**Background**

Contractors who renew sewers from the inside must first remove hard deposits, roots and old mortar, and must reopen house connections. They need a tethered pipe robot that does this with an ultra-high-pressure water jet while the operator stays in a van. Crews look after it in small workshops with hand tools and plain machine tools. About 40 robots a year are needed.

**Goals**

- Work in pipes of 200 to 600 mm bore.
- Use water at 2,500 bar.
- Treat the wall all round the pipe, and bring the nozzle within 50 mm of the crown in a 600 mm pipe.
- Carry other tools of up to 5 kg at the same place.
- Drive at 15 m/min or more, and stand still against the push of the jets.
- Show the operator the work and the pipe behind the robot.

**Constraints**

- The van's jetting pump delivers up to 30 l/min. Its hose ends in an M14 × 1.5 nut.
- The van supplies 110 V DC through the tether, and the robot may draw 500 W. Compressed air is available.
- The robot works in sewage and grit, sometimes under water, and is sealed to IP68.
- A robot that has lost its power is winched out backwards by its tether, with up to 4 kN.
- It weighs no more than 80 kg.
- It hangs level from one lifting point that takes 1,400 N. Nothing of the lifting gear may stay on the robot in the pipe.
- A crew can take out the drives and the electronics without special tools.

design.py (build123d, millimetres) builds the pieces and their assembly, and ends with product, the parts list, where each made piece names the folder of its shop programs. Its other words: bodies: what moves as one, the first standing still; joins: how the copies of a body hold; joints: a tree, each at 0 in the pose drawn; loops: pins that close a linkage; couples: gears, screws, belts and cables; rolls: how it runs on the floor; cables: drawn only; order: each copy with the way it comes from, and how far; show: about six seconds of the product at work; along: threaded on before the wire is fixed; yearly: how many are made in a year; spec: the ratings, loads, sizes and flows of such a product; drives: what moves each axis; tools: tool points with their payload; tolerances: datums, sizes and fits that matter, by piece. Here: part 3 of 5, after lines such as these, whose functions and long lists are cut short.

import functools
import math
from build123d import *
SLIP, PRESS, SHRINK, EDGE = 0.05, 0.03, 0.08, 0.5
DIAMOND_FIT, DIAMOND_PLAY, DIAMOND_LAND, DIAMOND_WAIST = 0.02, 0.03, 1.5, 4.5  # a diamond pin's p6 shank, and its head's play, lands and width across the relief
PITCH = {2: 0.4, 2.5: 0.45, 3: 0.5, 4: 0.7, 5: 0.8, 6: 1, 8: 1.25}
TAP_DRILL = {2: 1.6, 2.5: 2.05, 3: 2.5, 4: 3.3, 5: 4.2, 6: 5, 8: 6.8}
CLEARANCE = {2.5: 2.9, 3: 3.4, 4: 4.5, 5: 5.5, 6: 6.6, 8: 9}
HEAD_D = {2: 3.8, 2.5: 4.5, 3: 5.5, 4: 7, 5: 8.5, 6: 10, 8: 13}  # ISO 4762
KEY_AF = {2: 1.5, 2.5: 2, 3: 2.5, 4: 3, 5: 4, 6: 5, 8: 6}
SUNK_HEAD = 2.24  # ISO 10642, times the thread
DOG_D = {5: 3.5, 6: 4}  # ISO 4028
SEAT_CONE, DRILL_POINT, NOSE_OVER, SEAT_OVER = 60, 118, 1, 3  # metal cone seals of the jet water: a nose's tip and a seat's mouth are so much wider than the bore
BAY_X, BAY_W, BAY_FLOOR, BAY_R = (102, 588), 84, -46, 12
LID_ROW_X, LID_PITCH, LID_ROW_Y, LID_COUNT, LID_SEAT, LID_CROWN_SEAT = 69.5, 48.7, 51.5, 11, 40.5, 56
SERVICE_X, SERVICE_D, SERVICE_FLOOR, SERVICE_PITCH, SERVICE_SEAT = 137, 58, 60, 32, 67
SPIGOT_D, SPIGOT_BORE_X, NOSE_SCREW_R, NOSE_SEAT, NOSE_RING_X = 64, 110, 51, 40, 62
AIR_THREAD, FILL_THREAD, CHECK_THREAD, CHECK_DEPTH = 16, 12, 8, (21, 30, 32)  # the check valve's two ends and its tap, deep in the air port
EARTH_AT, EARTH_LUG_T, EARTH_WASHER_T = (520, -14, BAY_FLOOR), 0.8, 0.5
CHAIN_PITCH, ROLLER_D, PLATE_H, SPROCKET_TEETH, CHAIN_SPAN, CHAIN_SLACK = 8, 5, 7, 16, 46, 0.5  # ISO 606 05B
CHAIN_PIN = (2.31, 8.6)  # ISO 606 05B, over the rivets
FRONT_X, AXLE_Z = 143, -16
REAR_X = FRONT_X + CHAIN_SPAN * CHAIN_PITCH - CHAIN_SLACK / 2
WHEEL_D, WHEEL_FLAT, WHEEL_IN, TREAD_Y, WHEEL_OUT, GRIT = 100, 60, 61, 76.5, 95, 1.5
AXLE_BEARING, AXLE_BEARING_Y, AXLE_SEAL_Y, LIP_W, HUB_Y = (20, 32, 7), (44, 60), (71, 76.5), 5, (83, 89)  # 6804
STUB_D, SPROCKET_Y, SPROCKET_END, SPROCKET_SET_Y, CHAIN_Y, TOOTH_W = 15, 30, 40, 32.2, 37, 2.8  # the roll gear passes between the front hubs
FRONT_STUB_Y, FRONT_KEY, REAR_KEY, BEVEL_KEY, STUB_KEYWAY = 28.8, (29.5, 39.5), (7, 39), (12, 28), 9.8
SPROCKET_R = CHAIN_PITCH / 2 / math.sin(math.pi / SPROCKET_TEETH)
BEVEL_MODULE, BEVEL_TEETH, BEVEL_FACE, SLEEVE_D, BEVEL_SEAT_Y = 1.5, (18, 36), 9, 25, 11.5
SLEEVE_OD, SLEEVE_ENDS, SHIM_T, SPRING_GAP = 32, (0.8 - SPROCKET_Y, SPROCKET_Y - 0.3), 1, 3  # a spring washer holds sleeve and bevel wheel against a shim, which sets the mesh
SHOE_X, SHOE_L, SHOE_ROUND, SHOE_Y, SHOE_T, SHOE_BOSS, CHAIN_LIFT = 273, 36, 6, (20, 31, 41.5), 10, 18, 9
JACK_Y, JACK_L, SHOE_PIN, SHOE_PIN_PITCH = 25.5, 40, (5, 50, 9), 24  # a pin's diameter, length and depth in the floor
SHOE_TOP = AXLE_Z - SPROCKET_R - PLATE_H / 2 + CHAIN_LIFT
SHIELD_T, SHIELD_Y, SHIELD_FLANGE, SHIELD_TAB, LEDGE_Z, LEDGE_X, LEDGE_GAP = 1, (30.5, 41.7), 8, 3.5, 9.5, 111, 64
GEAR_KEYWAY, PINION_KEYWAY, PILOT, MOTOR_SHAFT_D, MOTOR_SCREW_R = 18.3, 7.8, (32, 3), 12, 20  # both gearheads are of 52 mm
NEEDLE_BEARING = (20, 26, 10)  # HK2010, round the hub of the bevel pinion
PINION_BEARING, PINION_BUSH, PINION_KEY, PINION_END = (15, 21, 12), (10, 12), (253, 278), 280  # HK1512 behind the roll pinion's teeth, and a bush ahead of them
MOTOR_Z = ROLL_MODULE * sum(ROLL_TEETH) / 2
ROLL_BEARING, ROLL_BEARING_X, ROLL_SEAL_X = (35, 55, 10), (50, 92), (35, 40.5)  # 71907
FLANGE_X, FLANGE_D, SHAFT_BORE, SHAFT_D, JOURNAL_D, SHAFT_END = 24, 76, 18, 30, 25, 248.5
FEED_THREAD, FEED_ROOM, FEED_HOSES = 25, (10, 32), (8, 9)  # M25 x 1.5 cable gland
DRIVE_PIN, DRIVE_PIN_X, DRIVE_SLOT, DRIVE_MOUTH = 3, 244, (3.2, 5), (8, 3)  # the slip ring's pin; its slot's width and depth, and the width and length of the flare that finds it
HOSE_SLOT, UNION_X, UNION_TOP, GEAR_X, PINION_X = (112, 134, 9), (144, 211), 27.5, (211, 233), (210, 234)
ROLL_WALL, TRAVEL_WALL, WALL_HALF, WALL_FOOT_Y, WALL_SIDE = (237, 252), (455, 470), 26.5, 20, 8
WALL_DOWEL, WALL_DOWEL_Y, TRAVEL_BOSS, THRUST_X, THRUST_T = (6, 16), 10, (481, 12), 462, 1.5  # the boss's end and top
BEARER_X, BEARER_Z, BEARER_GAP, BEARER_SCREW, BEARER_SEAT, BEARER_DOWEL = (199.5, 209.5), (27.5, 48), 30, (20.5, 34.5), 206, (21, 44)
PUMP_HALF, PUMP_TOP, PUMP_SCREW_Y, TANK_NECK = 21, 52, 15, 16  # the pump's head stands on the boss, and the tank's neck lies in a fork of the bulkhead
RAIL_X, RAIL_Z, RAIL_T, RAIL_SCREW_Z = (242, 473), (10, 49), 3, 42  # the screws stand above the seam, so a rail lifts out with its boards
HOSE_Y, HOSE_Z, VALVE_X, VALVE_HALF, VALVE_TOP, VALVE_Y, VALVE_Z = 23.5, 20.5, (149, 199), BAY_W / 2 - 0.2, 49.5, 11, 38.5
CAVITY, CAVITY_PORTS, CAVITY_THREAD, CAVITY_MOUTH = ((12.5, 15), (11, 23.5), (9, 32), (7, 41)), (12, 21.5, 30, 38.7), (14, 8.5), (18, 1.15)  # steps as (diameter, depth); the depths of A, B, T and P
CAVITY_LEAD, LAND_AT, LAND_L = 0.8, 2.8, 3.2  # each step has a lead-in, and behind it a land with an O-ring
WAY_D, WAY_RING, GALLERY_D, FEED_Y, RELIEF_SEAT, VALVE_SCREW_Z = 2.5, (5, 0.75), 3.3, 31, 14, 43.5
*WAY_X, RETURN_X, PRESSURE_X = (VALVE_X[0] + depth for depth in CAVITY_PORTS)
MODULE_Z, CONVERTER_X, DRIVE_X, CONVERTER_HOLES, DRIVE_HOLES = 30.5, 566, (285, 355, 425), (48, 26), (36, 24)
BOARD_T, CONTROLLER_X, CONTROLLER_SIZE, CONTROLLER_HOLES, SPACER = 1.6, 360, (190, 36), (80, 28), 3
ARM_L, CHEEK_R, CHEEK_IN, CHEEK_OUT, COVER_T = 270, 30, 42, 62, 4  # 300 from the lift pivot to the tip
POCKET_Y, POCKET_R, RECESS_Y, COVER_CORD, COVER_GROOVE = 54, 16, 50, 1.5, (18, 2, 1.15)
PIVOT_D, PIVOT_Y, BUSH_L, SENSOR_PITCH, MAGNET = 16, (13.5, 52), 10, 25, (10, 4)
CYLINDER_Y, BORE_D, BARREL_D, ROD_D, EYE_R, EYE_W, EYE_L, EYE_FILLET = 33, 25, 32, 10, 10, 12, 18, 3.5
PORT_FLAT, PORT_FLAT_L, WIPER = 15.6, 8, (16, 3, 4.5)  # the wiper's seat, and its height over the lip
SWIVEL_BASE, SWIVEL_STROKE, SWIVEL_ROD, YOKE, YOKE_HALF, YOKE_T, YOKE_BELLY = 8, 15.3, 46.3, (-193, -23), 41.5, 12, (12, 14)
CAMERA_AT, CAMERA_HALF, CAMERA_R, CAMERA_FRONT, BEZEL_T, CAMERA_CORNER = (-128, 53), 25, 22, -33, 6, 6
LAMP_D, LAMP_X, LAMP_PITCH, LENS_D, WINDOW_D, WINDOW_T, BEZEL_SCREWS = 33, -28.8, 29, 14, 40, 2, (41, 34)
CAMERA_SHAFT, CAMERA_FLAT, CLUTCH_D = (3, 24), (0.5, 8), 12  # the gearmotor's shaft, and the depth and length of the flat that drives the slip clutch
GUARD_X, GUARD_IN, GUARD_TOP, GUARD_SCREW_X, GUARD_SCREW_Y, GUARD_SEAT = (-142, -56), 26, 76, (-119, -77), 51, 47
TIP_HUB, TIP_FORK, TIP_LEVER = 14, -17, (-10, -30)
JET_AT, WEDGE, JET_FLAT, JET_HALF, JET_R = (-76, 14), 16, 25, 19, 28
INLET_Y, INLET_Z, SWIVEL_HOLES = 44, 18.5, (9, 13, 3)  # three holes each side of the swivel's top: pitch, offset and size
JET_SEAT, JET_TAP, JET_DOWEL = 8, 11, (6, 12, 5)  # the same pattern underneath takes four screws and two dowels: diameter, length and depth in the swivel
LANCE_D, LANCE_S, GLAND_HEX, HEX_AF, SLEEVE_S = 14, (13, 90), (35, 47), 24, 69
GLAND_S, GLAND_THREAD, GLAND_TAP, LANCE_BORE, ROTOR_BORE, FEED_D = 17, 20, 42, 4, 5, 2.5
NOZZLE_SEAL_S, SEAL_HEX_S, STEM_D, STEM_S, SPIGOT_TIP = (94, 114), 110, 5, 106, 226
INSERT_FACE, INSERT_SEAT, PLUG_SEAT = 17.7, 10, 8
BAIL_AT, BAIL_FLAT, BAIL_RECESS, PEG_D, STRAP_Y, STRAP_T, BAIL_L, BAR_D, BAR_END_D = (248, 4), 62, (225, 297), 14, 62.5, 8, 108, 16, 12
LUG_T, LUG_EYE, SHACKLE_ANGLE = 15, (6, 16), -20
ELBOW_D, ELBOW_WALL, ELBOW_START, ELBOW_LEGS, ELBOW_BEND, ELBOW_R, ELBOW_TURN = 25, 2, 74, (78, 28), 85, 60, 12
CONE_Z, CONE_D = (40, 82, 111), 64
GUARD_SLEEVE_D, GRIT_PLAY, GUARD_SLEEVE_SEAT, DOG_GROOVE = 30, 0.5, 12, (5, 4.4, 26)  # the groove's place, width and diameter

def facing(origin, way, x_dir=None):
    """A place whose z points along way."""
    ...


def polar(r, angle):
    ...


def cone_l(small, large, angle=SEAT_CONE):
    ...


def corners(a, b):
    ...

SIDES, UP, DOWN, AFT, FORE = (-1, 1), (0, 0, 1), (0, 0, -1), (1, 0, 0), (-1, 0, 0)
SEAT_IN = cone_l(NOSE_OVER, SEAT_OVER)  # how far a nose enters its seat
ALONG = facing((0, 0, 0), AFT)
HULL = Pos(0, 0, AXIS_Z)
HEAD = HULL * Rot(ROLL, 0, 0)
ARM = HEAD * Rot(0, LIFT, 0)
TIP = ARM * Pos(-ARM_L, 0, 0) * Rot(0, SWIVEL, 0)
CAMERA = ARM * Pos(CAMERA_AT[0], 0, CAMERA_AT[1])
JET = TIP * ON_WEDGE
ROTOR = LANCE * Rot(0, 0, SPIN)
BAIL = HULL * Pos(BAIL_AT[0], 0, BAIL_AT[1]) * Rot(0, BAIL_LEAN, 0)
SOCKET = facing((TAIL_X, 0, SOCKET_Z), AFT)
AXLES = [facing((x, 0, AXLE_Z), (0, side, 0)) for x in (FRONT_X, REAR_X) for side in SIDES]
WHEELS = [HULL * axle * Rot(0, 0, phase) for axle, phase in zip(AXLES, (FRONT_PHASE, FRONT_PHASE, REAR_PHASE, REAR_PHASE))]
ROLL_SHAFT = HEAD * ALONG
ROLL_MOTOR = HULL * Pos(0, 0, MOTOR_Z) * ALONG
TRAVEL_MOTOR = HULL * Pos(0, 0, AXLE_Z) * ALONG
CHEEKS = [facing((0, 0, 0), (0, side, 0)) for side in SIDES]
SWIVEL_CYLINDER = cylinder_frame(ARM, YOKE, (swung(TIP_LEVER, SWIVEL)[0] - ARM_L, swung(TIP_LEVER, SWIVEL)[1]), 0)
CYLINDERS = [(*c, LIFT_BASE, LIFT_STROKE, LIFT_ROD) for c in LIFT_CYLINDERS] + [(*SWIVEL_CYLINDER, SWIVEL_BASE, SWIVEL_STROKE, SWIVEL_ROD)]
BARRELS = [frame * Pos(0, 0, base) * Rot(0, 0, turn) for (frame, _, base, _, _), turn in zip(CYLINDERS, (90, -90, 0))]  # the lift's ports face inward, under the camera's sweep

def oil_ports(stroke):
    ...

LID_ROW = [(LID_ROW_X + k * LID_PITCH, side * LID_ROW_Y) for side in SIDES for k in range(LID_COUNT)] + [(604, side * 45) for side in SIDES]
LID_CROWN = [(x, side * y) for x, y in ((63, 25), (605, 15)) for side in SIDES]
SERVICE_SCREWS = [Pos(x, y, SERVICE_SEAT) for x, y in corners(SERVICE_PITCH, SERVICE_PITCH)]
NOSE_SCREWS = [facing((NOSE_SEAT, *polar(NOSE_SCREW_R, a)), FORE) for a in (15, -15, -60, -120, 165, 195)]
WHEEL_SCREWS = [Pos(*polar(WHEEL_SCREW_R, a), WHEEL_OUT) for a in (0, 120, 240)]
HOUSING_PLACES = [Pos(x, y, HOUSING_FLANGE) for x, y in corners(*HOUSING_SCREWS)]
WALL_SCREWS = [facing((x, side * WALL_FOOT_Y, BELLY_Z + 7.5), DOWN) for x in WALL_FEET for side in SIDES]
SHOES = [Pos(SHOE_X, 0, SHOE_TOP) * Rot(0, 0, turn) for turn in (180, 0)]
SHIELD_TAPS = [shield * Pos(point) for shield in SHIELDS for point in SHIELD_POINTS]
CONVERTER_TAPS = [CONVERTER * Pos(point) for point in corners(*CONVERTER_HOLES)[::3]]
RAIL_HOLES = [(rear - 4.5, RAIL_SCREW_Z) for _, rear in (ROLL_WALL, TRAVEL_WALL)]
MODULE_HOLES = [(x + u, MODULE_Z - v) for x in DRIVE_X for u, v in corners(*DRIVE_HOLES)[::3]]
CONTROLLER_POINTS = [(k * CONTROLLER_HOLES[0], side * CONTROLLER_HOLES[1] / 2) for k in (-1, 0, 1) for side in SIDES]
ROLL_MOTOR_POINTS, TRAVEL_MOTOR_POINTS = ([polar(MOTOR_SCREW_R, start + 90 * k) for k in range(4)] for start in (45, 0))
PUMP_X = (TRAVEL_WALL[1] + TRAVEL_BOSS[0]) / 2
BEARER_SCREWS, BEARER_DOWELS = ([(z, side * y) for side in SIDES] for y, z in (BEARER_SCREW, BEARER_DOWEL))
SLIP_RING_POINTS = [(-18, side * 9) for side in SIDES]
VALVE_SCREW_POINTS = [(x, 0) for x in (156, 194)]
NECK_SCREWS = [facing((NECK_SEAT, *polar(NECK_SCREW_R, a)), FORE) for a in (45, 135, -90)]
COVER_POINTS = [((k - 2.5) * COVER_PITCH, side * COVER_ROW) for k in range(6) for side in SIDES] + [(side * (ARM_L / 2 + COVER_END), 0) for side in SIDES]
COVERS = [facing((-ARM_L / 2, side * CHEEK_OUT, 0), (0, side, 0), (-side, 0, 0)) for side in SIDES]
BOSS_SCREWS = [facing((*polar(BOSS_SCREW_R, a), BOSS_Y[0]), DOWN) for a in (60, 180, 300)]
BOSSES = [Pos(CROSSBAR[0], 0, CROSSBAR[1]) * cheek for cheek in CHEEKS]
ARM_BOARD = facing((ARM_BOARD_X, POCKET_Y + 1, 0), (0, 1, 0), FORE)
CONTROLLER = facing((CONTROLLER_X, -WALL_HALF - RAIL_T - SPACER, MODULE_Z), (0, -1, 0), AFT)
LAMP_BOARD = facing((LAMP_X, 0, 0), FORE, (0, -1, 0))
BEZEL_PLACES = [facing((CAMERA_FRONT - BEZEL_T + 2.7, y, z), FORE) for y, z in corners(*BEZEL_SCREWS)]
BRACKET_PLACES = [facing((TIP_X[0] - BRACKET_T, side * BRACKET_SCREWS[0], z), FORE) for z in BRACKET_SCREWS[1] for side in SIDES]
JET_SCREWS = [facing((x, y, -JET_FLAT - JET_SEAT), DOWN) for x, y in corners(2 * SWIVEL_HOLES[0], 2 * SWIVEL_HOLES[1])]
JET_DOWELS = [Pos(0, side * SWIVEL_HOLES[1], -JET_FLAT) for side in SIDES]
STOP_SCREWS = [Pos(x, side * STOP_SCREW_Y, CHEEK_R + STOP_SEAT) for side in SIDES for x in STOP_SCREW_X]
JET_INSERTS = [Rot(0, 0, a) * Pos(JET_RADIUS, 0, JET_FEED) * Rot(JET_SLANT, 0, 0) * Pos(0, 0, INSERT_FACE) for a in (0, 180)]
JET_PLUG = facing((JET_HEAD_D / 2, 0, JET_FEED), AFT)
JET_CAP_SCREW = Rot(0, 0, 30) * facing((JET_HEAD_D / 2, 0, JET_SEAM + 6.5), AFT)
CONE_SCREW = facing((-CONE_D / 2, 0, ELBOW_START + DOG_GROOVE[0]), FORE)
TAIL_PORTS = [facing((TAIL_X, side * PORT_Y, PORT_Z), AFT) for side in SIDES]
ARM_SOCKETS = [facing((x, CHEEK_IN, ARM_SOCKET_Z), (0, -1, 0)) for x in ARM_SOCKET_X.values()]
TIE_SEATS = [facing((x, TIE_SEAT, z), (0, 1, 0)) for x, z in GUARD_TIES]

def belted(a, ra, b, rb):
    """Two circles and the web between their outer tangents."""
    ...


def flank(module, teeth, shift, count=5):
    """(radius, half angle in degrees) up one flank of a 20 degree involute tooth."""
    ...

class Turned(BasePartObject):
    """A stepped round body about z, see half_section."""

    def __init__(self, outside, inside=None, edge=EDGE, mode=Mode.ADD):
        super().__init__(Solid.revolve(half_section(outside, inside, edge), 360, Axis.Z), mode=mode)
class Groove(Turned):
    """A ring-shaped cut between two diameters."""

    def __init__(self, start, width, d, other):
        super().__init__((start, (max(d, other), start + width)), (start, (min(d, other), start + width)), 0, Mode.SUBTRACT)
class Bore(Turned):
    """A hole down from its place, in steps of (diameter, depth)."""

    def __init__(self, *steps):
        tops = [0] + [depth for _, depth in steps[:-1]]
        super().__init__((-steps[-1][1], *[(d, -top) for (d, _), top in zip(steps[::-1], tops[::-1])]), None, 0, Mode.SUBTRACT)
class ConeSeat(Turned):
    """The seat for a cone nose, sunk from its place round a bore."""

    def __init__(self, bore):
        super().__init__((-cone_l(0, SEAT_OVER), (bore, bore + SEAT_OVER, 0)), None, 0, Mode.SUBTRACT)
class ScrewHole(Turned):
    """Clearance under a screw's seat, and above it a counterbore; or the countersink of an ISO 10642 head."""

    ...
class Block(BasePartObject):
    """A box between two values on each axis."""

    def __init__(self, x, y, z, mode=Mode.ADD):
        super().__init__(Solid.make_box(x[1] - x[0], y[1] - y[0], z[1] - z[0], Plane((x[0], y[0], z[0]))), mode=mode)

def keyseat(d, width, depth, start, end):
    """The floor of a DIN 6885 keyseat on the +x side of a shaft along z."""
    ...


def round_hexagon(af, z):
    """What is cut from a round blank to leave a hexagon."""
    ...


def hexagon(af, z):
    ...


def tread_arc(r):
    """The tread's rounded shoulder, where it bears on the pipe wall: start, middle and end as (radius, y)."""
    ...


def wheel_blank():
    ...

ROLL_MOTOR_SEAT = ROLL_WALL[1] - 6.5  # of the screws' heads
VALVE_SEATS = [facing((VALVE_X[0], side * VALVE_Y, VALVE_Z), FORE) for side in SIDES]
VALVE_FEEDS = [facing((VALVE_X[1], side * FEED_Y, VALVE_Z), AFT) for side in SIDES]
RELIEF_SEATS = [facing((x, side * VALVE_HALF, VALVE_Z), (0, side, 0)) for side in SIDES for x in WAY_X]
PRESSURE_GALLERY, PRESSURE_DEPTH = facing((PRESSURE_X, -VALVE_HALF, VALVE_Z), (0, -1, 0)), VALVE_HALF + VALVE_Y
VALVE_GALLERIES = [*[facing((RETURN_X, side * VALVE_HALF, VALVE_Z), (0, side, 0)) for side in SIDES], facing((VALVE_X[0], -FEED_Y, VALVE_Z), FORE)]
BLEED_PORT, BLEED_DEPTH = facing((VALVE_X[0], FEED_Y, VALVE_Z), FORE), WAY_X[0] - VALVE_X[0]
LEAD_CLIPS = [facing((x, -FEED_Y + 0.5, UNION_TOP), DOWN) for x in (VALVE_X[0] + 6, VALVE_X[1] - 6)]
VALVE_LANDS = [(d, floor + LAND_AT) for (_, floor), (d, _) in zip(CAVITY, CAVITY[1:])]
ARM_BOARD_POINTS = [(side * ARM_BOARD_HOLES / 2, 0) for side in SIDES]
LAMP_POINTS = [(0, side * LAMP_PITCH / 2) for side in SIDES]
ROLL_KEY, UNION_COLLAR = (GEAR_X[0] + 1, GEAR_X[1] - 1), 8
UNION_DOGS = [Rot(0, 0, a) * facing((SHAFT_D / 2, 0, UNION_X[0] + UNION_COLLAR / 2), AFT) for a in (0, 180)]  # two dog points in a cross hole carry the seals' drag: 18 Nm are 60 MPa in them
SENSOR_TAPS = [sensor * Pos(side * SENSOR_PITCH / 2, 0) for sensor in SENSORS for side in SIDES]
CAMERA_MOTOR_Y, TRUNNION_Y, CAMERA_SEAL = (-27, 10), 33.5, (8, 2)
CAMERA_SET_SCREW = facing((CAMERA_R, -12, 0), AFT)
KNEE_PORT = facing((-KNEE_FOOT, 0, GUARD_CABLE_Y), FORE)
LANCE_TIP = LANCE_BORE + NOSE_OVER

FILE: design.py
def make_tether_cone():
    start, knee, end = CONE_Z
    with BuildPart() as part:
        Turned((start, (CONE_D, knee), (CONE_D, 34, end)), (start, (42, 56), (40.5, 62), (30.5, 71), (20, ELBOW_START), (GUARD_SLEEVE_D, end)))
        with Locations(CONE_SCREW):
            Bore((6, 22))
    return part.part


def make_guard_sleeve():  # holds the kink guard, and turns in the cone on a dog point
    end, (middle, width, root) = CONE_Z[2] - ELBOW_START, DOG_GROOVE
    with BuildPart() as part:
        Turned((0.2, (GUARD_SLEEVE_D - GRIT_PLAY, end)), (0.2, (ELBOW_D - 2 * ELBOW_WALL, GUARD_SLEEVE_SEAT), (ELBOW_D - 2 * SLIP, end)), 0.4)
        Groove(middle - width / 2, width, root, GUARD_SLEEVE_D)
    return part.part


def make_tether_elbow():
    """The kink guard, a close-wound spring. It is bent only while the tether is held up, and trails straight in the pipe."""
    with BuildPart() as part:
        with BuildLine(Plane.XZ):
            Line((0, GUARD_SLEEVE_SEAT), (0, ELBOW_LEGS[0]))
            bend = JernArc((0, ELBOW_LEGS[0]), (0, 1), ELBOW_R, -ELBOW_BEND)
            Line(bend @ 1, bend @ 1 + bend % 1 * ELBOW_LEGS[1])
        with BuildSketch(Plane.XY.offset(GUARD_SLEEVE_SEAT)):
            Circle(ELBOW_D / 2)
            Circle(ELBOW_D / 2 - ELBOW_WALL, mode=Mode.SUBTRACT)
        sweep()
    return part.part


def make_elbow_tip():
    with BuildPart() as part:
        Turned((-12, (ELBOW_D - 2 * ELBOW_WALL + 2 * SLIP, 0), (ELBOW_D + 1, ELBOW_D + 5, 2), (ELBOW_D + 5, 7), (ELBOW_D + 5, 20, 13)), (-12, (14, 13)))
    return part.part


# ================================================================ standard parts
def make_cap_screw(d, length):  # ISO 4762
    with BuildPart() as part:
        Turned((-length, (d, 0), (HEAD_D[d], 0.9 * d), (HEAD_D[d], 0.9 * HEAD_D[d], d)), edge=0)
        extrude(hexagon(KEY_AF[d], d), -0.55 * d, mode=Mode.SUBTRACT)
    return part.part


def make_sunk_screw(d, length):  # ISO 10642
    with BuildPart() as part:
        Turned((-length, (d, (1 - SUNK_HEAD) * d / 2), (d, SUNK_HEAD * d, 0)), edge=0)
        extrude(hexagon(KEY_AF[d - 1 if d > 3 else 2.5], 0), -0.44 * d, mode=Mode.SUBTRACT)
    return part.part


def make_set_screw(d, length):  # ISO 4026
    with BuildPart() as part:
        Turned((-length, (0.8 * d, d, 0.1 * d - length), (d, 0)), edge=0)
        extrude(hexagon(d / 2, 0), -0.39 * min(length, 1.5 * d), mode=Mode.SUBTRACT)
    return part.part


def make_dowel(d, length):  # ISO 2338 and ISO 8734
    with BuildPart() as part:
        Turned((0, (d, length)), edge=d / 10)
    return part.part


def make_diamond_pin(d, length, head):  # relieved toward the round dowel beside it
    r, land, waist = d / 2, DIAMOND_LAND / 2, DIAMOND_WAIST / 2
    with BuildPart() as part:
        Turned((0, (d + DIAMOND_FIT, length - head), (d - DIAMOND_PLAY, length)), edge=d / 10)
        with BuildSketch(Plane.XY.offset(length)):
            Circle(d)
            Polygon((r, land), (0, waist), (-r, land), (-r, -land), (0, -waist), (r, -land), align=None, mode=Mode.SUBTRACT)
        extrude(amount=-head, mode=Mode.SUBTRACT)
    return part.part


def make_dog_screw(d, length):  # ISO 4028
    with BuildPart() as part:
        Turned((-length, (DOG_D[d], d / 2 - length), (d, 0)), edge=0.3)
        extrude(hexagon(d / 2, 0), -0.58 * d, mode=Mode.SUBTRACT)
    return part.part


def make_nut(d, af, height):  # ISO 4032
    with BuildPart() as part:
        Turned((0, (af, 1.16 * af, 0.1 * d), (1.16 * af, height - 0.1 * d), (1.16 * af, af, height)), (0, (d, height)), 0)
        extrude(round_hexagon(af, 0), height, mode=Mode.SUBTRACT)
    return part.part


def make_spring_washer(bore, outside, thickness, height):
    """Bowed about one diameter, and standing on z = 0."""
    bow = height - thickness
    r = (outside ** 2 / 4 + bow ** 2) / (2 * bow)
    with BuildPart() as part:
        with Locations((0, 0, r + thickness)):
            Cylinder(r + thickness, outside + 1, rotation=(90, 0, 0))
            Cylinder(r, outside + 1, rotation=(90, 0, 0), mode=Mode.SUBTRACT)
        Turned((-1, (outside, height + 1)), (-1, (bore, height + 1)), 0, Mode.INTERSECT)
    return part.part


def make_toothed_washer(bore, outside, thickness):  # DIN 6797 A, pressed flat
    with BuildPart() as part:
        with BuildSketch():
            Circle(outside / 2)
            Circle(bore / 2, mode=Mode.SUBTRACT)
            with PolarLocations(outside / 2, 8):
                Rectangle(2, 1.2, mode=Mode.SUBTRACT)
        extrude(amount=thickness)
    return part.part


def make_ring(bore, outside, width):
    """A washer, spacer, bush, bearing ring or magnet, standing on z = 0."""
    with BuildPart() as part:
        Turned((0, (outside, width)), (0, (bore, width)) if bore else None, 0.2 * (width > 2))
    return part.part


def make_o_ring(bore, cord):  # ISO 3601
    with BuildPart() as part:
        Torus((bore + cord) / 2, cord / 2)
    return part.part


def make_cord_seal(outline, cord):
    path = outline.wire()
    with BuildPart() as part:
        with BuildSketch(Plane(path @ 0, z_dir=path % 0)):
            Circle(cord / 2)
        sweep(path=path)
    return part.part


def make_flanged_bush(bore, outside, width, flange):  # its flange under z = 0
    with BuildPart() as part:
        Turned((-0.9, (flange, 0), (outside, width)), (-0.9, (bore, width)), 0.2)
    return part.part


def make_wiper():  # metal-cased, its lip toward +z
    outside, case, height = WIPER
    with BuildPart() as part:
        Turned((0, (outside, case), (ROD_D + 3, ROD_D + 0.6, height)), (0, (ROD_D + 1.5, ROD_D - 0.3, height)), 0.3)
    return part.part


def make_lip_seal(bore, outside, width):  # DIN 3760, its open side toward +z
    with BuildPart() as part:
        Turned((0, (outside, width)), (0, (bore + 1, bore - 0.3, width - 1), (bore - 0.3, bore + 1, width)), 0.3)
        Groove(1.5, width, bore + 3, outside - 3)
    return part.part


def make_circlip(groove, outside, width, gap):  # DIN 471 and DIN 6799
    with BuildPart() as part:
        with BuildSketch():
            Circle(outside / 2)
            Circle(groove / 2, mode=Mode.SUBTRACT)
            Rectangle(outside, gap, align=(Align.MIN, Align.CENTER), mode=Mode.SUBTRACT)
        extrude(amount=width)
    return part.part


def make_key(d, width, height, depth, span):  # DIN 6885 A, as it lies in its shaft
    with BuildPart() as part:
        extrude(keyseat(d, width, depth, *span), height)
    return part.part


def make_locknut():  # KM7
    with BuildPart() as part:
        Turned((0, (44, 52, 2.3), (52, 8)), (0, (ROLL_BEARING[0], 8)))
        with PolarLocations(0, 4):
            Block((24, 27), (-2.5, 2.5), (0, 8), Mode.SUBTRACT)
    return part.part


# ================================================================ bought units of the carriage
TRAVEL_MOTOR_X, ROLL_MOTOR_END, PUMP_END, TANK_X = 302, 422, 578, 424
SLIP_RING_END, UNION_ROTOR_D, FOOT_T = 288, 42, 3
SLIP_RING_SOCKET_X, SLIP_RING_PLUG_X, OUTPUT_D = DRIVE_PIN_X - 4, 224, 25
TRAVEL_KEY, NIPPLE_R, NIPPLE_ANGLE, NIPPLE_L = (464, 484), 20.5, 13, 6
UNION_PORTS = [facing((*polar(NIPPLE_R, side * 90 + level * NIPPLE_ANGLE), UNION_X[0]), DOWN) for side in SIDES for level in SIDES]
OIL_FILLER = facing((PUMP_TOP - MOTOR_Z, 0, PUMP_X), AFT)
SPROCKET_SET_SCREW = facing((STUB_D / 2 + 6, 0, SPROCKET_SET_Y), AFT)


def make_travel_motor():
    face = TRAVEL_WALL[0]
    with BuildPart() as part:
        Turned((TRAVEL_MOTOR_X, (42, TRAVEL_MOTOR_X + 10), (50, face - 63), (52, face), (PILOT[0] - SLIP, face + PILOT[1] - EDGE)))
        with Locations((0, 0, face + PILOT[1])):
            Bore((MOTOR_SHAFT_D + SLIP, 21))
        with Locations(*[(x, y, face) for x, y in TRAVEL_MOTOR_POINTS]):
            Bore((5, 10))
    return part.part


def make_travel_motor_shaft():
    with BuildPart() as part:
        Turned((TRAVEL_WALL[0] - 17.9, (MOTOR_SHAFT_D - SLIP, TRAVEL_KEY[1] + 2)))
        extrude(keyseat(MOTOR_SHAFT_D, 4, 2.5, *TRAVEL_KEY), 3, mode=Mode.SUBTRACT)
    return part.part


def bevel_gear(teeth, mate, hub_d, back, bore):
    """A straight bevel gear whose cone has its apex at the origin and opens toward +z, with a gap on +x."""
    cone, reach = math.atan2(teeth, mate), BEVEL_MODULE * math.hypot(teeth, mate) / 2
    along, out, small = Vector(math.sin(cone), 0, math.cos(cone)), Vector(math.cos(cone), 0, -math.sin(cone)), 1 - BEVEL_FACE / reach
    virtual = teeth / math.cos(cone)
    pitch = BEVEL_MODULE * virtual / 2
    on_back = lambda r, angle=0: along * reach + out * (polar(r, angle)[0] - pitch) + Vector(0, polar(r, angle)[1], 0)
    side = [(r, 180 / virtual - half + 0.1) for r, half in flank(BEVEL_MODULE, virtual, 0)]
    tip, rim = on_back(pitch + BEVEL_MODULE), on_back(pitch - 2 * BEVEL_MODULE)

    def gap(scale):
        left, right = ([on_back(r, way * half) * scale for r, half in side] for way in SIDES)
        return Wire([Edge.make_spline(left), *Wire.make_polygon([left[-1], left[-1] + out, right[-1] + out, right[-1]], False).edges(), Edge.make_spline(right[::-1]), Edge.make_line(right[0], left[0])])

    with BuildPart() as part:
        with BuildSketch(Plane.XZ):
            heel, toe = max(rim.Z, BEVEL_MODULE * mate / 2 + 2), max(rim.Z * small, BEVEL_SEAT_Y)
            Polygon((bore / 2, toe), (rim.X * small - 2 * (toe > rim.Z * small), toe), (tip.X * small, tip.Z * small), (tip.X, tip.Z), (rim.X, heel), (hub_d / 2, heel), (hub_d / 2, back), (bore / 2, back), align=None)
        revolve(axis=Axis.Z)
        with PolarLocations(0, teeth):
            add(Solid.make_loft([gap(small - 0.08), gap(1.05)], True), mode=Mode.SUBTRACT)
    return part.part


def make_bevel_pinion():  # its ground hub runs in a needle bearing, and ends on a thrust washer whose thickness sets the mesh
    back = REAR_X - THRUST_X - THRUST_T
    with BuildPart() as part:
        add(bevel_gear(*BEVEL_TEETH, NEEDLE_BEARING[0] - SLIP, back, MOTOR_SHAFT_D))
        Block((0, PINION_KEYWAY), (-2, 2), (REAR_X - TRAVEL_KEY[1] - EDGE, back), Mode.SUBTRACT)
    return part.part


def make_bevel_wheel():
    with BuildPart() as part:
        add(bevel_gear(*BEVEL_TEETH[::-1], 38, SPROCKET_Y - SHIM_T, SLEEVE_D))
        Block((-14.8, 0), (-2.5, 2.5), (0, SPROCKET_Y), Mode.SUBTRACT)
    return part.part


def make_sprocket():
    with BuildPart() as part:
        with BuildSketch(Plane.XY.offset(CHAIN_Y - TOOTH_W / 2)):
            Circle(SPROCKET_R + 2.3)
            with PolarLocations(SPROCKET_R, SPROCKET_TEETH, 180 / SPROCKET_TEETH):
                add(belted((0, 0), ROLLER_D / 2 + SLIP, (5, 0), 4.6), mode=Mode.SUBTRACT)
        extrude(amount=TOOTH_W)
        Turned((SPROCKET_Y, (SLEEVE_OD, SPROCKET_END)))
        Turned((SPROCKET_Y, (STUB_D, SPROCKET_END)), edge=0, mode=Mode.SUBTRACT)
        Block((0, STUB_KEYWAY), (-2.5, 2.5), (SPROCKET_Y, SPROCKET_END), Mode.SUBTRACT)
        with Locations(SPROCKET_SET_SCREW * Pos(0, 0, 3)):  # under a tooth, where a key passes between the chain's pins
            Bore((3, 8))
    return part.part


def chain_line(r):
    """The line that stands r off both sprockets' centres, and passes over the shoe."""
    span, flat = REAR_X - FRONT_X, SHOE_L / 2 - SHOE_ROUND
    with BuildLine() as line:
        Line((0, r), (span, r))
        ThreePointArc((span, r), (span + r, 0), (span, -r))
        Polyline((span, -r), *[(SHOE_X - FRONT_X - side * flat, CHAIN_LIFT - r) for side in SIDES], (0, -r))
        ThreePointArc((0, -r), (-r, 0), (0, r))
    return line.wire()


def make_chain():
    """About the front sprocket's centre, running toward +x. It is riveted endless, and hung on its sprockets before the axles go in."""
    span, half = REAR_X - FRONT_X, SPROCKET_TEETH // 2
    runs = [Wire(chain_line(SPROCKET_R).edges().filter_by(GeomType.LINE).filter_by(lambda edge: side * edge.center().Y > 0)) for side in SIDES]
    rollers = [run @ ((k + 0.5) / CHAIN_SPAN) for run in runs for k in range(CHAIN_SPAN)]
    rollers += [Vector(x, 0) + Vector(polar(SPROCKET_R, start + 180 * (k + 0.5) / half)) for x, start in ((0, 90), (span, -90)) for k in range(half)]
    with BuildPart() as part:
        with BuildSketch(*[Plane.XY.offset(z) for z in (-3.3, 1.5)]):
            make_face(chain_line(SPROCKET_R + PLATE_H / 2).edges())
            make_face(chain_line(SPROCKET_R - PLATE_H / 2).edges(), Mode.SUBTRACT)
        extrude(amount=1.8, dir=UP)
        with Locations(*rollers):
            Cylinder(ROLLER_D / 2, 3)
            Cylinder(CHAIN_PIN[0] / 2, CHAIN_PIN[1])
    return part.part


def make_roll_motor():
    face = ROLL_WALL[1]
    with BuildPart() as part:
        Turned((face - PILOT[1] + 0.2, (PILOT[0] - SLIP, face), (52, face + 92), (45, ROLL_MOTOR_END - 28), (42, ROLL_MOTOR_END)))
        with Locations(facing((0, 0, face - PILOT[1]), DOWN)):
            Bore((OUTPUT_D + 0.1, PINION_END + 2.1 - face + PILOT[1]))
        with Locations(*[facing((x, y, face), DOWN) for x, y in ROLL_MOTOR_POINTS]):
            Bore((5, 10))
    return part.part


def make_roll_motor_shaft():  # hollow, with a DIN 6885 keyway
    start, floor = ROLL_WALL[1] - PILOT[1] + EDGE, PINION_END + 0.3
    with BuildPart() as part:
        Turned((start, (OUTPUT_D, PINION_END + 2)), (start, (PINION_BEARING[0], floor), (0, PINION_END + 2)))
        Block((0, STUB_KEYWAY), (-2.5, 2.5), (start, floor), Mode.SUBTRACT)
    return part.part


def make_union_stator():  # its screws end in the wall, outside the seals
    start, end = UNION_X[0] + UNION_COLLAR + 0.1, VALVE_X[1]
    with BuildPart() as part:
        Turned((start, (SPIGOT_D - 2, end)), (start, (UNION_ROTOR_D + 0.1, end)))
        Block((-SPIGOT_D, UNION_TOP), (-WALL_HALF, WALL_HALF), (start, end), Mode.INTERSECT)
        with Locations(*[facing((UNION_TOP, y, x), AFT) for x, y in VALVE_SCREW_POINTS]):
            Bore((4, 4.6))
        with Locations(*[facing((UNION_TOP, side * VALVE_Y, x), AFT) for x in WAY_X for side in SIDES]):
            Bore((WAY_D, 4))
    return part.part


def make_union_rotor():  # its four ways run in a wall of 6, to ports in the collar's face
    start, end = UNION_X
    with BuildPart() as part:
        Turned((start, (52, start + UNION_COLLAR), (UNION_ROTOR_D, VALVE_X[1] + 0.1), (50, VALVE_X[1] + 3), (40, end)), (start, (SHAFT_D, end)), 0.3)
        with Locations(*[dog * Pos(0, 0, 12) for dog in UNION_DOGS]):
            Bore((5, 13))
        with Locations(*UNION_PORTS):
            Bore((5, 6), (WAY_D, 7))
    return part.part


def make_slip_ring():  # its pilot lies in the bore that holds the shaft's bush
    face = ROLL_WALL[1]
    with BuildPart() as part:
        with BuildSketch(Plane.XY.offset(face)):
            for point in SLIP_RING_POINTS:
                add(belted((0, 0), 9, point, 4.5))
            with Locations(*SLIP_RING_POINTS):
                Circle(CLEARANCE[3] / 2, mode=Mode.SUBTRACT)
        extrude(amount=FOOT_T)
        Turned((face - 2.5, (JOURNAL_D + 3 - SLIP, face - 0.2), (22, SLIP_RING_END)), edge=0.3)
        with Locations(facing((0, 0, face - 2.5), DOWN)):
            Bore((12.1, 22.5))
    return part.part


def make_slip_ring_rotor():  # it floats 1 clear of the shaft's bore all round, and only its pin is driven
    with BuildPart() as part:
        Turned((SLIP_RING_SOCKET_X, (SHAFT_BORE - 5, SHAFT_BORE - 2, SLIP_RING_SOCKET_X + 2), (SHAFT_BORE - 2, ROLL_WALL[1] - 2.7), (12, ROLL_WALL[1] + 19.9)))
        with Locations(facing((0, 0, DRIVE_PIN_X), AFT)):
            Turned((SHAFT_BORE / 2 - 3, (DRIVE_PIN, JOURNAL_D / 2 - 1)), edge=0.3)
        with Locations(facing((0, 0, SLIP_RING_SOCKET_X), DOWN)):
            Bore((10, 5))
    return part.part


def make_slip_ring_plug():  # locked in the rotor's socket; its lead is drawn through the shaft as that goes in
    with BuildPart() as part:
        Turned((SLIP_RING_PLUG_X, (7, 12, SLIP_RING_PLUG_X + 6), (12, SLIP_RING_SOCKET_X), (10, SLIP_RING_SOCKET_X + 4)))
    return part.part


def make_feed_gland():
    with BuildPart() as part:
        Turned((-8, (FEED_THREAD, 0), (30, 4), (27, 13)))
        extrude(round_hexagon(27, 0), 4, mode=Mode.SUBTRACT)
        with Locations(*[(x, y, 13) for x, y in ((0, 0), *corners(*FEED_HOSES))]):
            Bore((4.1, 21))
    return part.part


def make_earth_lug():
    with BuildPart() as part:
        with BuildSketch():
            add(belted((0, 0), 4, (0, -8), 2))
            Circle(2.15, mode=Mode.SUBTRACT)
        extrude(amount=EARTH_LUG_T)
        with Locations(facing((0, -6, 2.1), (0, -1, 0))):
            Turned((0, (4, 7)), edge=0)
    return part.part


def make_pump():
    face, (end, floor) = TRAVEL_WALL[1], TRAVEL_BOSS
    with BuildPart() as part:
        Block((floor - MOTOR_Z, PUMP_TOP - MOTOR_Z), (-PUMP_HALF, PUMP_HALF), (face, end))
        Turned((end, (46, face + 32), (42, PUMP_END)))
        with Locations(*[OIL_FILLER * Pos(0, side * PUMP_SCREW_Y) for side in SIDES]):
            ScrewHole(5, PUMP_TOP - floor)
        with Locations(OIL_FILLER):
            Bore((6, 7))
        with Locations(facing((0, 0, face), DOWN)):
            Bore((10, 10))
    return part.part


def make_oil_tank():
    with BuildPart() as part:
        Turned((TANK_X, (46, TRAVEL_WALL[0] - 1), (TANK_NECK, TRAVEL_WALL[1]), (10, TRAVEL_WALL[1] + 8)), edge=1)
    return part.part


def make_oil_valve(d, cap):
    """A screw-in valve with a hexagon of 8, under its cap."""
    with BuildPart() as part:
        Turned((-5, (d, 0), (9, 4), (cap, 11)), edge=0.3)
        extrude(round_hexagon(8, 0), 4, mode=Mode.SUBTRACT)
    return part.part


CLIP_LOOP, CLIP_T = (7, 4), 1.5


def make_lead_clip():
    with BuildPart() as part:
        with BuildSketch(Plane.YZ):
            Polygon((-3.2, 0), (CLIP_LOOP[0], 0), (CLIP_LOOP[0], CLIP_T), (-3.2, CLIP_T), align=None)
            with Locations(CLIP_LOOP):
                Circle(CLIP_LOOP[1])
                Circle(CLIP_LOOP[1] - 0.8, mode=Mode.SUBTRACT)
        extrude(amount=3, both=True)
        with Locations((0, 0, CLIP_T)):
            ScrewHole(3, CLIP_T)
    return part.part


def make_cartridge_valve():
    thread, depth = CAVITY_THREAD
    with BuildPart() as part:
        Turned((1 - depth, (thread, 0), (20, 32), (12, 36)), edge=0.3)
        for d, middle in VALVE_LANDS:
            Turned((-middle - LAND_L / 2, (d - SLIP, LAND_L / 2 - middle), (d - 1, 0)), edge=0.3)
            Groove(-middle - 0.7, 1.4, d - 1.6, d)
    return part.part


def make_relief_valve():  # its nose seals on the seat, and it blows off and draws in round its neck
    tip, neck = FEED_D - 0.3, 3.6
    depth = lambda across: -RELIEF_SEAT - cone_l(across, TAP_DRILL[6], DRILL_POINT)
    with BuildPart() as part:
        Turned((depth(tip), (tip, neck, depth(neck)), (neck, -8), (6, -EDGE)), edge=0)
        extrude(hexagon(3, -EDGE), -2.5, mode=Mode.SUBTRACT)
    return part.part


def make_hose_nipple():
    with BuildPart() as part:
        Turned((-5, (5, 0), (7.5, 3), (5.5, NIPPLE_L)), (-5, (2, NIPPLE_L)), 0.3)
    return part.part


BANJO_Z, BANJO_REACH = 4.5, 9


def make_banjo():
    with BuildPart() as part:
        Turned((-3, (3, 0), (7, 9)), edge=0.3)
        with Locations(facing((0, 0, BANJO_Z), AFT)):
            Cylinder(2.75, BANJO_REACH, align=(Align.CENTER, Align.CENTER, Align.MIN))
        extrude(hexagon(3, 9), -2, mode=Mode.SUBTRACT)
    return part.part


def make_module(size, holes):
    """A potted module on a base plate, with two screws across its corners and a keyed socket at each end."""
    length, width, height = size
    with BuildPart() as part:
        with BuildSketch():
            RectangleRounded(length, width, 2)
            with Locations(*corners(*holes)[::3]):
                Circle(CLEARANCE[3] / 2, mode=Mode.SUBTRACT)
        extrude(amount=FOOT_T)
        Block((4 - holes[0] / 2, holes[0] / 2 - 4), (1 - width / 2, width / 2 - 1), (0, height))
        Block((-length / 2, length / 2), (-7, 7), (0, height - 1))
    return part.part


# ================================================================ treads and fittings
def make_tread():
    """Tungsten carbide grit, brazed over the wheel's shoulder."""
    r, count = WHEEL_D / 2 - GRIT, 72
    shoulder = Edge.make_three_point_arc(*tread_arc(r))
    rows = [((r, TREAD_Y - 1), Vector(1, 0))] + [(shoulder @ (k / 5), (shoulder % (k / 5)).cross(Vector(UP))) for k in range(6)]

    def grain(i, k):
        (at, normal), tall = rows[i], GRIT if (k + i) % 2 == 0 and k * (i + 3) % 7 < 5 else 0.3 + k * (i + 5) % 3 * 0.15
        point = Vector(at) + normal * (tall if 0 < i < len(rows) - 1 else 0.3)
        return Vector(*polar(point.X, (k % count + (i + 1) % 2 / 2) * 360 / count), point.Y)

    grid = [[grain(i, k % count) for k in range(count + 1)] for i in range(len(rows))]
    grid.append([Vector(*polar(rows[-1][0].X, (k + len(rows) % 2 / 2) * 360 / count), TREAD_Y - 1) for k in (*range(count), 0)])
    facets = [Face(Wire.make_polygon(corner)) for low, high in zip(grid, grid[1:] + grid[:1]) for k in range(count) for corner in ((low[k], low[k + 1], high[k + 1]), (low[k], high[k + 1], high[k]))]
    with BuildPart() as part:
        add(Solid(Shell(facets)).fix())
        add(wheel_blank(), mode=Mode.SUBTRACT)
    return part.part


SHACKLE_L, SHACKLE_HALF = 34, LUG_T / 2 + 0.5


def make_shackle():
    """A D shackle, its pin along z."""
    side = SHACKLE_HALF + 3.5
    with BuildPart() as part:
        with BuildLine(Plane.XZ):
            Line((5, -side), (SHACKLE_L, -side))
            ThreePointArc((SHACKLE_L, -side), (SHACKLE_L + side, 0), (SHACKLE_L, side))
            Line((SHACKLE_L, side), (5, side))
        with BuildSketch(Plane((5, 0, -side), z_dir=AFT)):
            Circle(3.3)
        sweep()
        with Locations((0, 0, SHACKLE_HALF), (0, 0, -SHACKLE_HALF - 7)):
            Turned((0, (17, 7)), edge=1.5)
        Cylinder(4, 4 * side, mode=Mode.SUBTRACT)
    return part.part


def make_shackle_pin():
    end = SHACKLE_HALF + 7
    with BuildPart() as part:
        Turned((-end, (8, end), (12, end + 2)))
        with BuildSketch(Plane.XZ):
            with Locations((0, end + 5)):
                Circle(5)
                Circle(1.5, mode=Mode.SUBTRACT)
        extrude(amount=1.75, both=True)
    return part.part


def make_tether_socket():
    with BuildPart() as part:
        Turned((-14, (24, 0), (54, 14), (46, 24), (54, CONE_Z[0]), (42, 55)), edge=1)
        with Locations((0, 0, 55)):
            Bore((20, 14))
        with PolarLocations(0, 2):
            Block((25, 30), (-20, 20), (0, 14), Mode.SUBTRACT)
    return part.part


def make_tether_plug():
    with BuildPart() as part:
        Turned((43, (20 - SLIP, 55), (30, 71), (16, ELBOW_START + 6)))
    return part.part


def make_rear_camera():
    with BuildPart() as part:
        Turned((-13, (16, 0), (26, 14)), edge=1)
        with Locations((0, 0, 14)):
            Bore((20, 1))
    return part.part

def make_fill_valve():
    with BuildPart() as part:
        Turned((-10, (FILL_THREAD, 0), (19, 7), (8, 20)))
        extrude(round_hexagon(17, 0), 7, mode=Mode.SUBTRACT)
    return part.part


AIR_KNEE, AIR_SLANT, AIR_LENGTHS = 72, 60, (16, 42, 74)
AIR_STEM = Pos(0, 0, AIR_KNEE) * Rot(0, AIR_SLANT, 0)


def make_air_coupling():  # a lock nut sets its stem's lean; the drive's 800 N on the hose are 90 MPa in the stalk and 190 in the stud
    with BuildPart() as part:
        Turned((-10, (AIR_THREAD, 0), (25, 8), (18, AIR_KNEE)), edge=1)
        extrude(round_hexagon(22, 0), 8, mode=Mode.SUBTRACT)
        with Locations((0, 0, AIR_KNEE)):
            Sphere(10.5)
        with Locations(AIR_STEM):
            Turned((0, (18, AIR_LENGTHS[0])))
            with Locations((0, 0, AIR_LENGTHS[0])):
                Bore((11, 5), (4, AIR_LENGTHS[0]))
        with Locations(facing((0, 0, -10), DOWN)):
            Bore((6, AIR_KNEE + 13))
    return part.part


def make_check_valve():  # inside the hull's wall, so the hull stays shut if the hose is torn off
    length = CHECK_DEPTH[1] - CHECK_DEPTH[0]
    with BuildPart() as part:
        Turned((-length, (CHECK_THREAD, 0)), (-length, (3, 2 - length), (0, 0)))
        extrude(hexagon(4, 0), -3, mode=Mode.SUBTRACT)
    return part.part


def make_air_ferrule():
    start, stem, end = AIR_LENGTHS
    with BuildPart() as part:
        Turned((start - 5, (11, start), (14, stem), (16, end)), (start - 5, (4, end - 10), (12, end)))
    return part.part


# ================================================================ bought units of the arm and tool
def make_angle_sensor():
    with BuildPart() as part:
        with BuildSketch():
            add(belted((0, 0), 10, (SENSOR_PITCH / 2, 0), 3))
            add(belted((0, 0), 10, (-SENSOR_PITCH / 2, 0), 3))
            with Locations(*[(side * SENSOR_PITCH / 2, 0) for side in SIDES]):
                Circle(CLEARANCE[2.5] / 2, mode=Mode.SUBTRACT)
        extrude(amount=FOOT_T)
        Turned((0, (18, 7)))
    return part.part


ARM_PLUG_L = 28


def make_arm_socket():
    with BuildPart() as part:
        Turned((-6, (8, 0), (11, 2.5), (8, 9)), edge=0.3)
    return part.part


def make_arm_plug():
    with BuildPart() as part:
        Turned((3, (10, 13), (9, 22), (9, 6, ARM_PLUG_L)), edge=0.3)
        with Locations(facing((0, 0, 3), DOWN)):
            Bore((8, 6))
    return part.part


LEAD_GLAND_L = 12


def make_lead_gland():
    with BuildPart() as part:
        Turned((-4.5, (6, 0), (9, 3), (7, 4.5), (9, LEAD_GLAND_L - 1.5), (9, 6, LEAD_GLAND_L)), (-4.5, (3.1, LEAD_GLAND_L)), 0.2)
        extrude(round_hexagon(8, 0), LEAD_GLAND_L, mode=Mode.SUBTRACT)
    return part.part


def make_camera_motor():
    with BuildPart() as part:
        Turned((CAMERA_MOTOR_Y[0], (12, CAMERA_MOTOR_Y[1])), edge=0.3)
        with Locations(facing((0, 0, CAMERA_MOTOR_Y[0]), DOWN)):
            Bore((3.1, 8))
    return part.part


def make_camera_motor_shaft():  # round where the seal runs
    (d, length), (depth, flat) = CAMERA_SHAFT, CAMERA_FLAT
    with BuildPart() as part:
        add(make_ring(0, d, length))
        Block((d / 2 - depth, d), (-d, d), (length - flat, length), Mode.SUBTRACT)
    return part.part


def make_slip_clutch():
    r, width = CAMERA_SHAFT[0] / 2, CLUTCH_Y[1] - CLUTCH_Y[0]
    with BuildPart() as part:
        add(make_ring(2 * r, CLUTCH_D - SLIP, width))
        Block((r - CAMERA_FLAT[0], 2 * r), (-r, r), (0, width))
    return part.part


def make_camera_module():
    with BuildPart() as part:
        with BuildSketch():
            RectangleRounded(26, 16, 5)  # the lamp's wires pass under it
        extrude(amount=-18)
        Turned((0, (LENS_D, 3.8)), edge=0.3)
        with Locations((0, 0, 3.8)):
            Bore((9, 0.5))
    return part.part


def make_swivel_body():
    with BuildPart() as part:
        with Locations(CHEEKS[1]):
            Turned((-JET_HALF, (2 * JET_R, JET_HALF)), (-JET_HALF, (22.1, JET_HALF)), 1)
        Box(3 * JET_R, 3 * JET_R, 2 * JET_FLAT, mode=Mode.INTERSECT)
        with Locations(facing((-JET_R, 0, 0), FORE)):
            Bore((GLAND_THREAD + 2, 1), (GLAND_THREAD, JET_R - GLAND_S + 1), (9, JET_R - LANCE_S[0] - SEAT_IN), (LANCE_BORE, JET_R))
        with Locations(facing((-LANCE_S[0] - SEAT_IN, 0, 0), FORE)):
            ConeSeat(LANCE_BORE)
        with Locations(*[screw * Pos(0, 0, -JET_SEAT) for screw in JET_SCREWS]):
            Bore((6, JET_TAP))
        with Locations(*[place * Rot(180, 0, 0) for place in JET_DOWELS]):
            Bore((JET_DOWEL[0], JET_DOWEL[2] + 1))
        pitch, offset, d = SWIVEL_HOLES
        with Locations(*[(k * pitch, side * offset, JET_FLAT) for k in (-1, 0, 1) for side in SIDES]):
            Bore((d, 4))
    return part.part


def make_swivel_spindle():
    face = JET_HALF + 0.2
    with BuildPart() as part:
        Turned((-face - 12, (22, face), (36.5, face + 8), (36.5, 28, face + 11), (19, face + 14)))
        extrude(round_hexagon(32, face), 11, mode=Mode.SUBTRACT)
        with Locations((0, 0, face + 14)):
            Bore((10, 5))
    return part.part


INLET_BLOCK = ((-22, 20), (JET_HALF + 0.2, 58), (-13.5, 31))
HOSE_PORT = facing((0, INLET_Y, INLET_Z), AFT)
FITTING_S = (22, 35, 74, 140)
SEAL_NOSE = NOZZLE_SEAL_S[0] + cone_l(LANCE_TIP, 10)


def make_swivel_inlet():
    with BuildPart() as part:
        Block(*INLET_BLOCK)
        with Locations(HOSE_PORT):
            Turned((INLET_BLOCK[0][1] - 1, (14, FITTING_S[1] - 4)))
            with Locations((0, 0, FITTING_S[1] - 4)):
                Bore((4, FITTING_S[1]))
        with Locations(facing((0, INLET_BLOCK[1][0], 0), (0, -1, 0))):
            Bore((22, 12))
        with Locations(*[(x, y, INLET_BLOCK[2][1]) for x, y in ((6, INLET_Y), (-5, 24))]):  # weep holes
            Bore((2.5, 4))
    return part.part


def make_hose_fitting():
    start, nut, stem, end = FITTING_S
    with BuildPart() as part:
        Turned((start, (25, nut - 2), (25, 18, nut), (11, stem), (14.5, end)), (start, (14, nut - 4), (4, end - 10), (12, end)))
        extrude(round_hexagon(22, start), nut - start, mode=Mode.SUBTRACT)
    return part.part


def make_seal_cartridge():
    tip, end = NOZZLE_SEAL_S
    with BuildPart() as part:
        Turned((tip, (LANCE_TIP, 10, SEAL_NOSE), (12, SEAL_HEX_S), (11.4, end)), (tip, (LANCE_BORE, STEM_S - 2), (STEM_D, end)), 0)
        extrude(round_hexagon(10, SEAL_HEX_S), end - SEAL_HEX_S, mode=Mode.SUBTRACT)
    return part.part


def seated_screw(d, seat, top):
    """It bottoms in a SeatedPort, whose place is its origin."""
    drill, tip = TAP_DRILL[d], FEED_D - 0.3
    depth = lambda across: -seat - cone_l(across, drill, DRILL_POINT)
    with BuildPart() as part:
        Turned((depth(tip), (tip, drill - 0.2, depth(drill - 0.2)), (drill - 0.2, 3 * PITCH[d] - seat), (d, top)), edge=0)
        extrude(hexagon(d / 2, top), -2, mode=Mode.SUBTRACT)
    return part.part


def make_jet_insert():
    with BuildPart() as part:
        add(seated_screw(6, INSERT_SEAT, 0))
        Turned((-INSERT_SEAT - 2, (2, -6), (2, 0.7, -3), (0.7, 0)), edge=0, mode=Mode.SUBTRACT)
    return part.part


def make_jet_plug():
    return seated_screw(4, PLUG_SEAT, -1)


# ================================================================ assembly
FRONT_AXLES, REAR_AXLES = [HULL * axle for axle in AXLES[:2]], [HULL * axle for axle in AXLES[2:]]
ALL_AXLES, SLEEVE = FRONT_AXLES + REAR_AXLES, REAR_AXLES[1]
FLAT = Rot(90, 0, 0)  # stands a flat piece up in the x-z plane
RAIL_FACE = WALL_HALF + RAIL_T
MODULES = [HULL * facing((x, RAIL_FACE, MODULE_Z), (0, 1, 0), AFT) for x in DRIVE_X]
CONVERTER_SIZE, DRIVE_SIZE = (58, 36, 11), (43, 32, 10)
SHACKLE = BAIL * Pos(LUG_EYE[0], 0, BAIL_L + LUG_EYE[1]) * Rot(0, -SHACKLE_ANGLE, 0) * FLAT
YOKE_FRAME = SWIVEL_CYLINDER[0]
YOKE_ENDS = [YOKE_FRAME * cheek for cheek in CHEEKS]
CLEVIS = TIP * Pos(TIP_LEVER[0], 0, TIP_LEVER[1]) * CHEEKS[0]
CAMERA_AXIS = [CAMERA * cheek for cheek in CHEEKS]
CLUTCH_Y, KNEE = (36, 44), CAMERA_AXIS[1]
FEED = HEAD * facing((FLANGE_X, 0, 0), FORE)
BANJOS = [barrel_at * port * Rot(0, 0, turn) for barrel_at, (*_, stroke, _), turns in zip(BARRELS, CYLINDERS, ((0, 180), (0, 180), (150, 215))) for port, turn in zip(oil_ports(stroke), turns)]
LENS = CAMERA * facing((CAMERA_FRONT, 0, 0), FORE)
VALVES = [HULL * seat for seat in VALVE_SEATS]
VALVE_RINGS = {"Valve head ring": (CAVITY_THREAD[0], 1.5, CAVITY_MOUTH[1] / 2), **{f"Valve {name} ring": (d - 2, 1, depth) for name, (d, depth) in zip(("outer", "middle", "inner"), VALVE_LANDS)}}  # bore, cord, depth


def back_to_back(frame, first_at, second_at):
    """Two lip seals with grease between them: one holds the sewer out, the other the hull's air in."""
    return frame * Pos(0, 0, first_at + LIP_W) * Rot(180, 0, 0), frame * Pos(0, 0, second_at)


# each fastener's place in the product
FASTENERS = {
    "Lid screw": [HULL * Pos(x, y, LID_SEAT) for x, y in LID_ROW],
    "Crown screw": [HULL * Pos(x, y, LID_CROWN_SEAT) for x, y in LID_CROWN],
    "Service screw": [HULL * Pos(SERVICE_X, 0, 0) * screw for screw in SERVICE_SCREWS],
    "Nose screw": [HULL * screw for screw in NOSE_SCREWS],
    "Housing screw": [axle * screw for axle in ALL_AXLES for screw in HOUSING_PLACES],
    "Wheel screw": [wheel * screw for wheel in WHEELS for screw in WHEEL_SCREWS],
    "Sprocket screw": [axle * SPROCKET_SET_SCREW for axle in ALL_AXLES],
    "Shoe screw": [HULL * shoe * Pos(0, JACK_Y, BAY_FLOOR + JACK_L - SHOE_TOP) for shoe in SHOES],
    "Chain guard screw": [HULL * tap * Pos(0, 0, SHIELD_T) for tap in SHIELD_TAPS],
    "Bulkhead screw": [HULL * screw * Pos(0, 0, 1) for screw in WALL_SCREWS],
    "Earth screw": [HULL * Pos(EARTH_AT) * Pos(0, 0, EARTH_LUG_T + EARTH_WASHER_T)],
    "Rail screw": [HULL * facing((x, side * RAIL_FACE, z), (0, side, 0)) for side in SIDES for x, z in RAIL_HOLES],
    "Module screw": [HULL * facing((x, RAIL_FACE + FOOT_T, z), (0, 1, 0)) for x, z in MODULE_HOLES],
    "Converter screw": [HULL * tap * Pos(0, 0, FOOT_T) for tap in CONVERTER_TAPS],
    "Controller screw": [HULL * CONTROLLER * Pos(x, y, BOARD_T) for x, y in CONTROLLER_POINTS],
    "Travel motor screw": [TRAVEL_MOTOR * Pos(x, y, THRUST_X) for x, y in TRAVEL_MOTOR_POINTS],
    "Pump screw": [HULL * Pos(PUMP_X, side * PUMP_SCREW_Y, PUMP_TOP) for side in SIDES],
    "Oil filler": [ROLL_MOTOR * OIL_FILLER],
    "Roll motor screw": [ROLL_MOTOR * facing((x, y, ROLL_MOTOR_SEAT), DOWN) for x, y in ROLL_MOTOR_POINTS],
    "Slip ring screw": [HULL * ALONG * Pos(x, y, ROLL_WALL[1] + FOOT_T) for x, y in SLIP_RING_POINTS],
    "Bearer screw": [HULL * ALONG * facing((x, y, BEARER_SEAT), DOWN) for x, y in BEARER_SCREWS],
    "Union screw": [ROLL_SHAFT * dog * Pos(0, 0, 12 - 2.5) for dog in UNION_DOGS],
    "Valve block screw": [HULL * Pos(x, y, VALVE_SCREW_Z) for x, y in VALVE_SCREW_POINTS],
    "Gallery plug": [HULL * gallery for gallery in VALVE_GALLERIES],
    "Pressure plug": [HULL * PRESSURE_GALLERY],
    "Relief valve": [HULL * seat for seat in RELIEF_SEATS],
    "Bleed valve": [HULL * BLEED_PORT],
    "Lead clip screw": [HULL * clip * Pos(0, 0, CLIP_T) for clip in LEAD_CLIPS],
    "Check valve": [HULL * TAIL_PORTS[0] * Pos(0, 0, -CHECK_DEPTH[0])],
    "Yoke nut": [YOKE_FRAME * facing((0, 0, -SWIVEL_BASE), DOWN)],
    "Camera gland": [KNEE * KNEE_PORT],
    "Neck screw": [HEAD * screw for screw in NECK_SCREWS],
    "Cover screw": [ARM * cover * Pos(x, y, COVER_T) for cover in COVERS for x, y in COVER_POINTS],
    "Boss screw": [ARM * boss * screw for boss in BOSSES for screw in BOSS_SCREWS],
    "Crossbar screw": [ARM * boss * Pos(0, 0, POCKET_Y + 1) for boss in BOSSES],
    "Sensor screw": [ARM * tap * Pos(0, 0, FOOT_T) for tap in SENSOR_TAPS],
    "Arm board screw": [ARM * ARM_BOARD * Pos(x, y, BOARD_T) for x, y in ARM_BOARD_POINTS],
    "Guard screw": [ARM * Pos(x, side * GUARD_SCREW_Y, GUARD_SEAT) for side in SIDES for x in GUARD_SCREW_X],
    "Guard tie": [ARM * seat for seat in TIE_SEATS],
    "Stop bar screw": [ARM * screw for screw in STOP_SCREWS],
    "Arm socket": [ARM * socket for socket in ARM_SOCKETS],
    "Bezel screw": [CAMERA * screw for screw in BEZEL_PLACES],
    "Lamp screw": [CAMERA * LAMP_BOARD * Pos(x, y, BOARD_T) for x, y in LAMP_POINTS],
    "Camera motor screw": [CAMERA * CAMERA_SET_SCREW * Pos(0, 0, -4)],
    "Bracket screw": [TIP * screw for screw in BRACKET_PLACES],
    "Swivel screw": [JET * screw for screw in JET_SCREWS],
    "Jet insert": [ROTOR * place for place in JET_INSERTS],
    "Jet plug": [ROTOR * JET_PLUG],
    "Jet cap screw": [ROTOR * JET_CAP_SCREW * Pos(0, 0, -1.1)],
    "Cone screw": [HULL * SOCKET * CONE_SCREW * Pos(0, 0, (DOG_GROOVE[2] - CONE_D) / 2 + 0.2 + 16)],
    "Hose nipple": [HULL * feed for feed in VALVE_FEEDS] + [ROLL_SHAFT * port for port in UNION_PORTS],
    "Banjo": BANJOS,
}

if __name__ == "__main__":
    cap = {size: make_cap_screw(*size) for size in ((2, 6), (2.5, 6), (2.5, 8), (3, 6), (3, 8), (4, 8), (4, 10), (4, 12), (4, 20), (5, 12), (5, 16), (5, 25), (5, 40), (5, 50), (6, 16), (6, 20), (6, 80), (8, 20))}
    sunk = {size: make_sunk_screw(*size) for size in ((3, 10), (4, 10), (4, 12), (5, 12), (5, 16))}
    grub = {size: make_set_screw(*size) for size in ((3, 4), (4, 4), (4, 12), (5, 5), (6, 6), (6, JACK_L))}
    axle_inner, axle_outer = make_ring(20, 23.8, 7), make_ring(24.3, 32, 7)
    roll_inner, roll_outer = make_ring(35, 45, 10), make_ring(45.5, 55, 10)
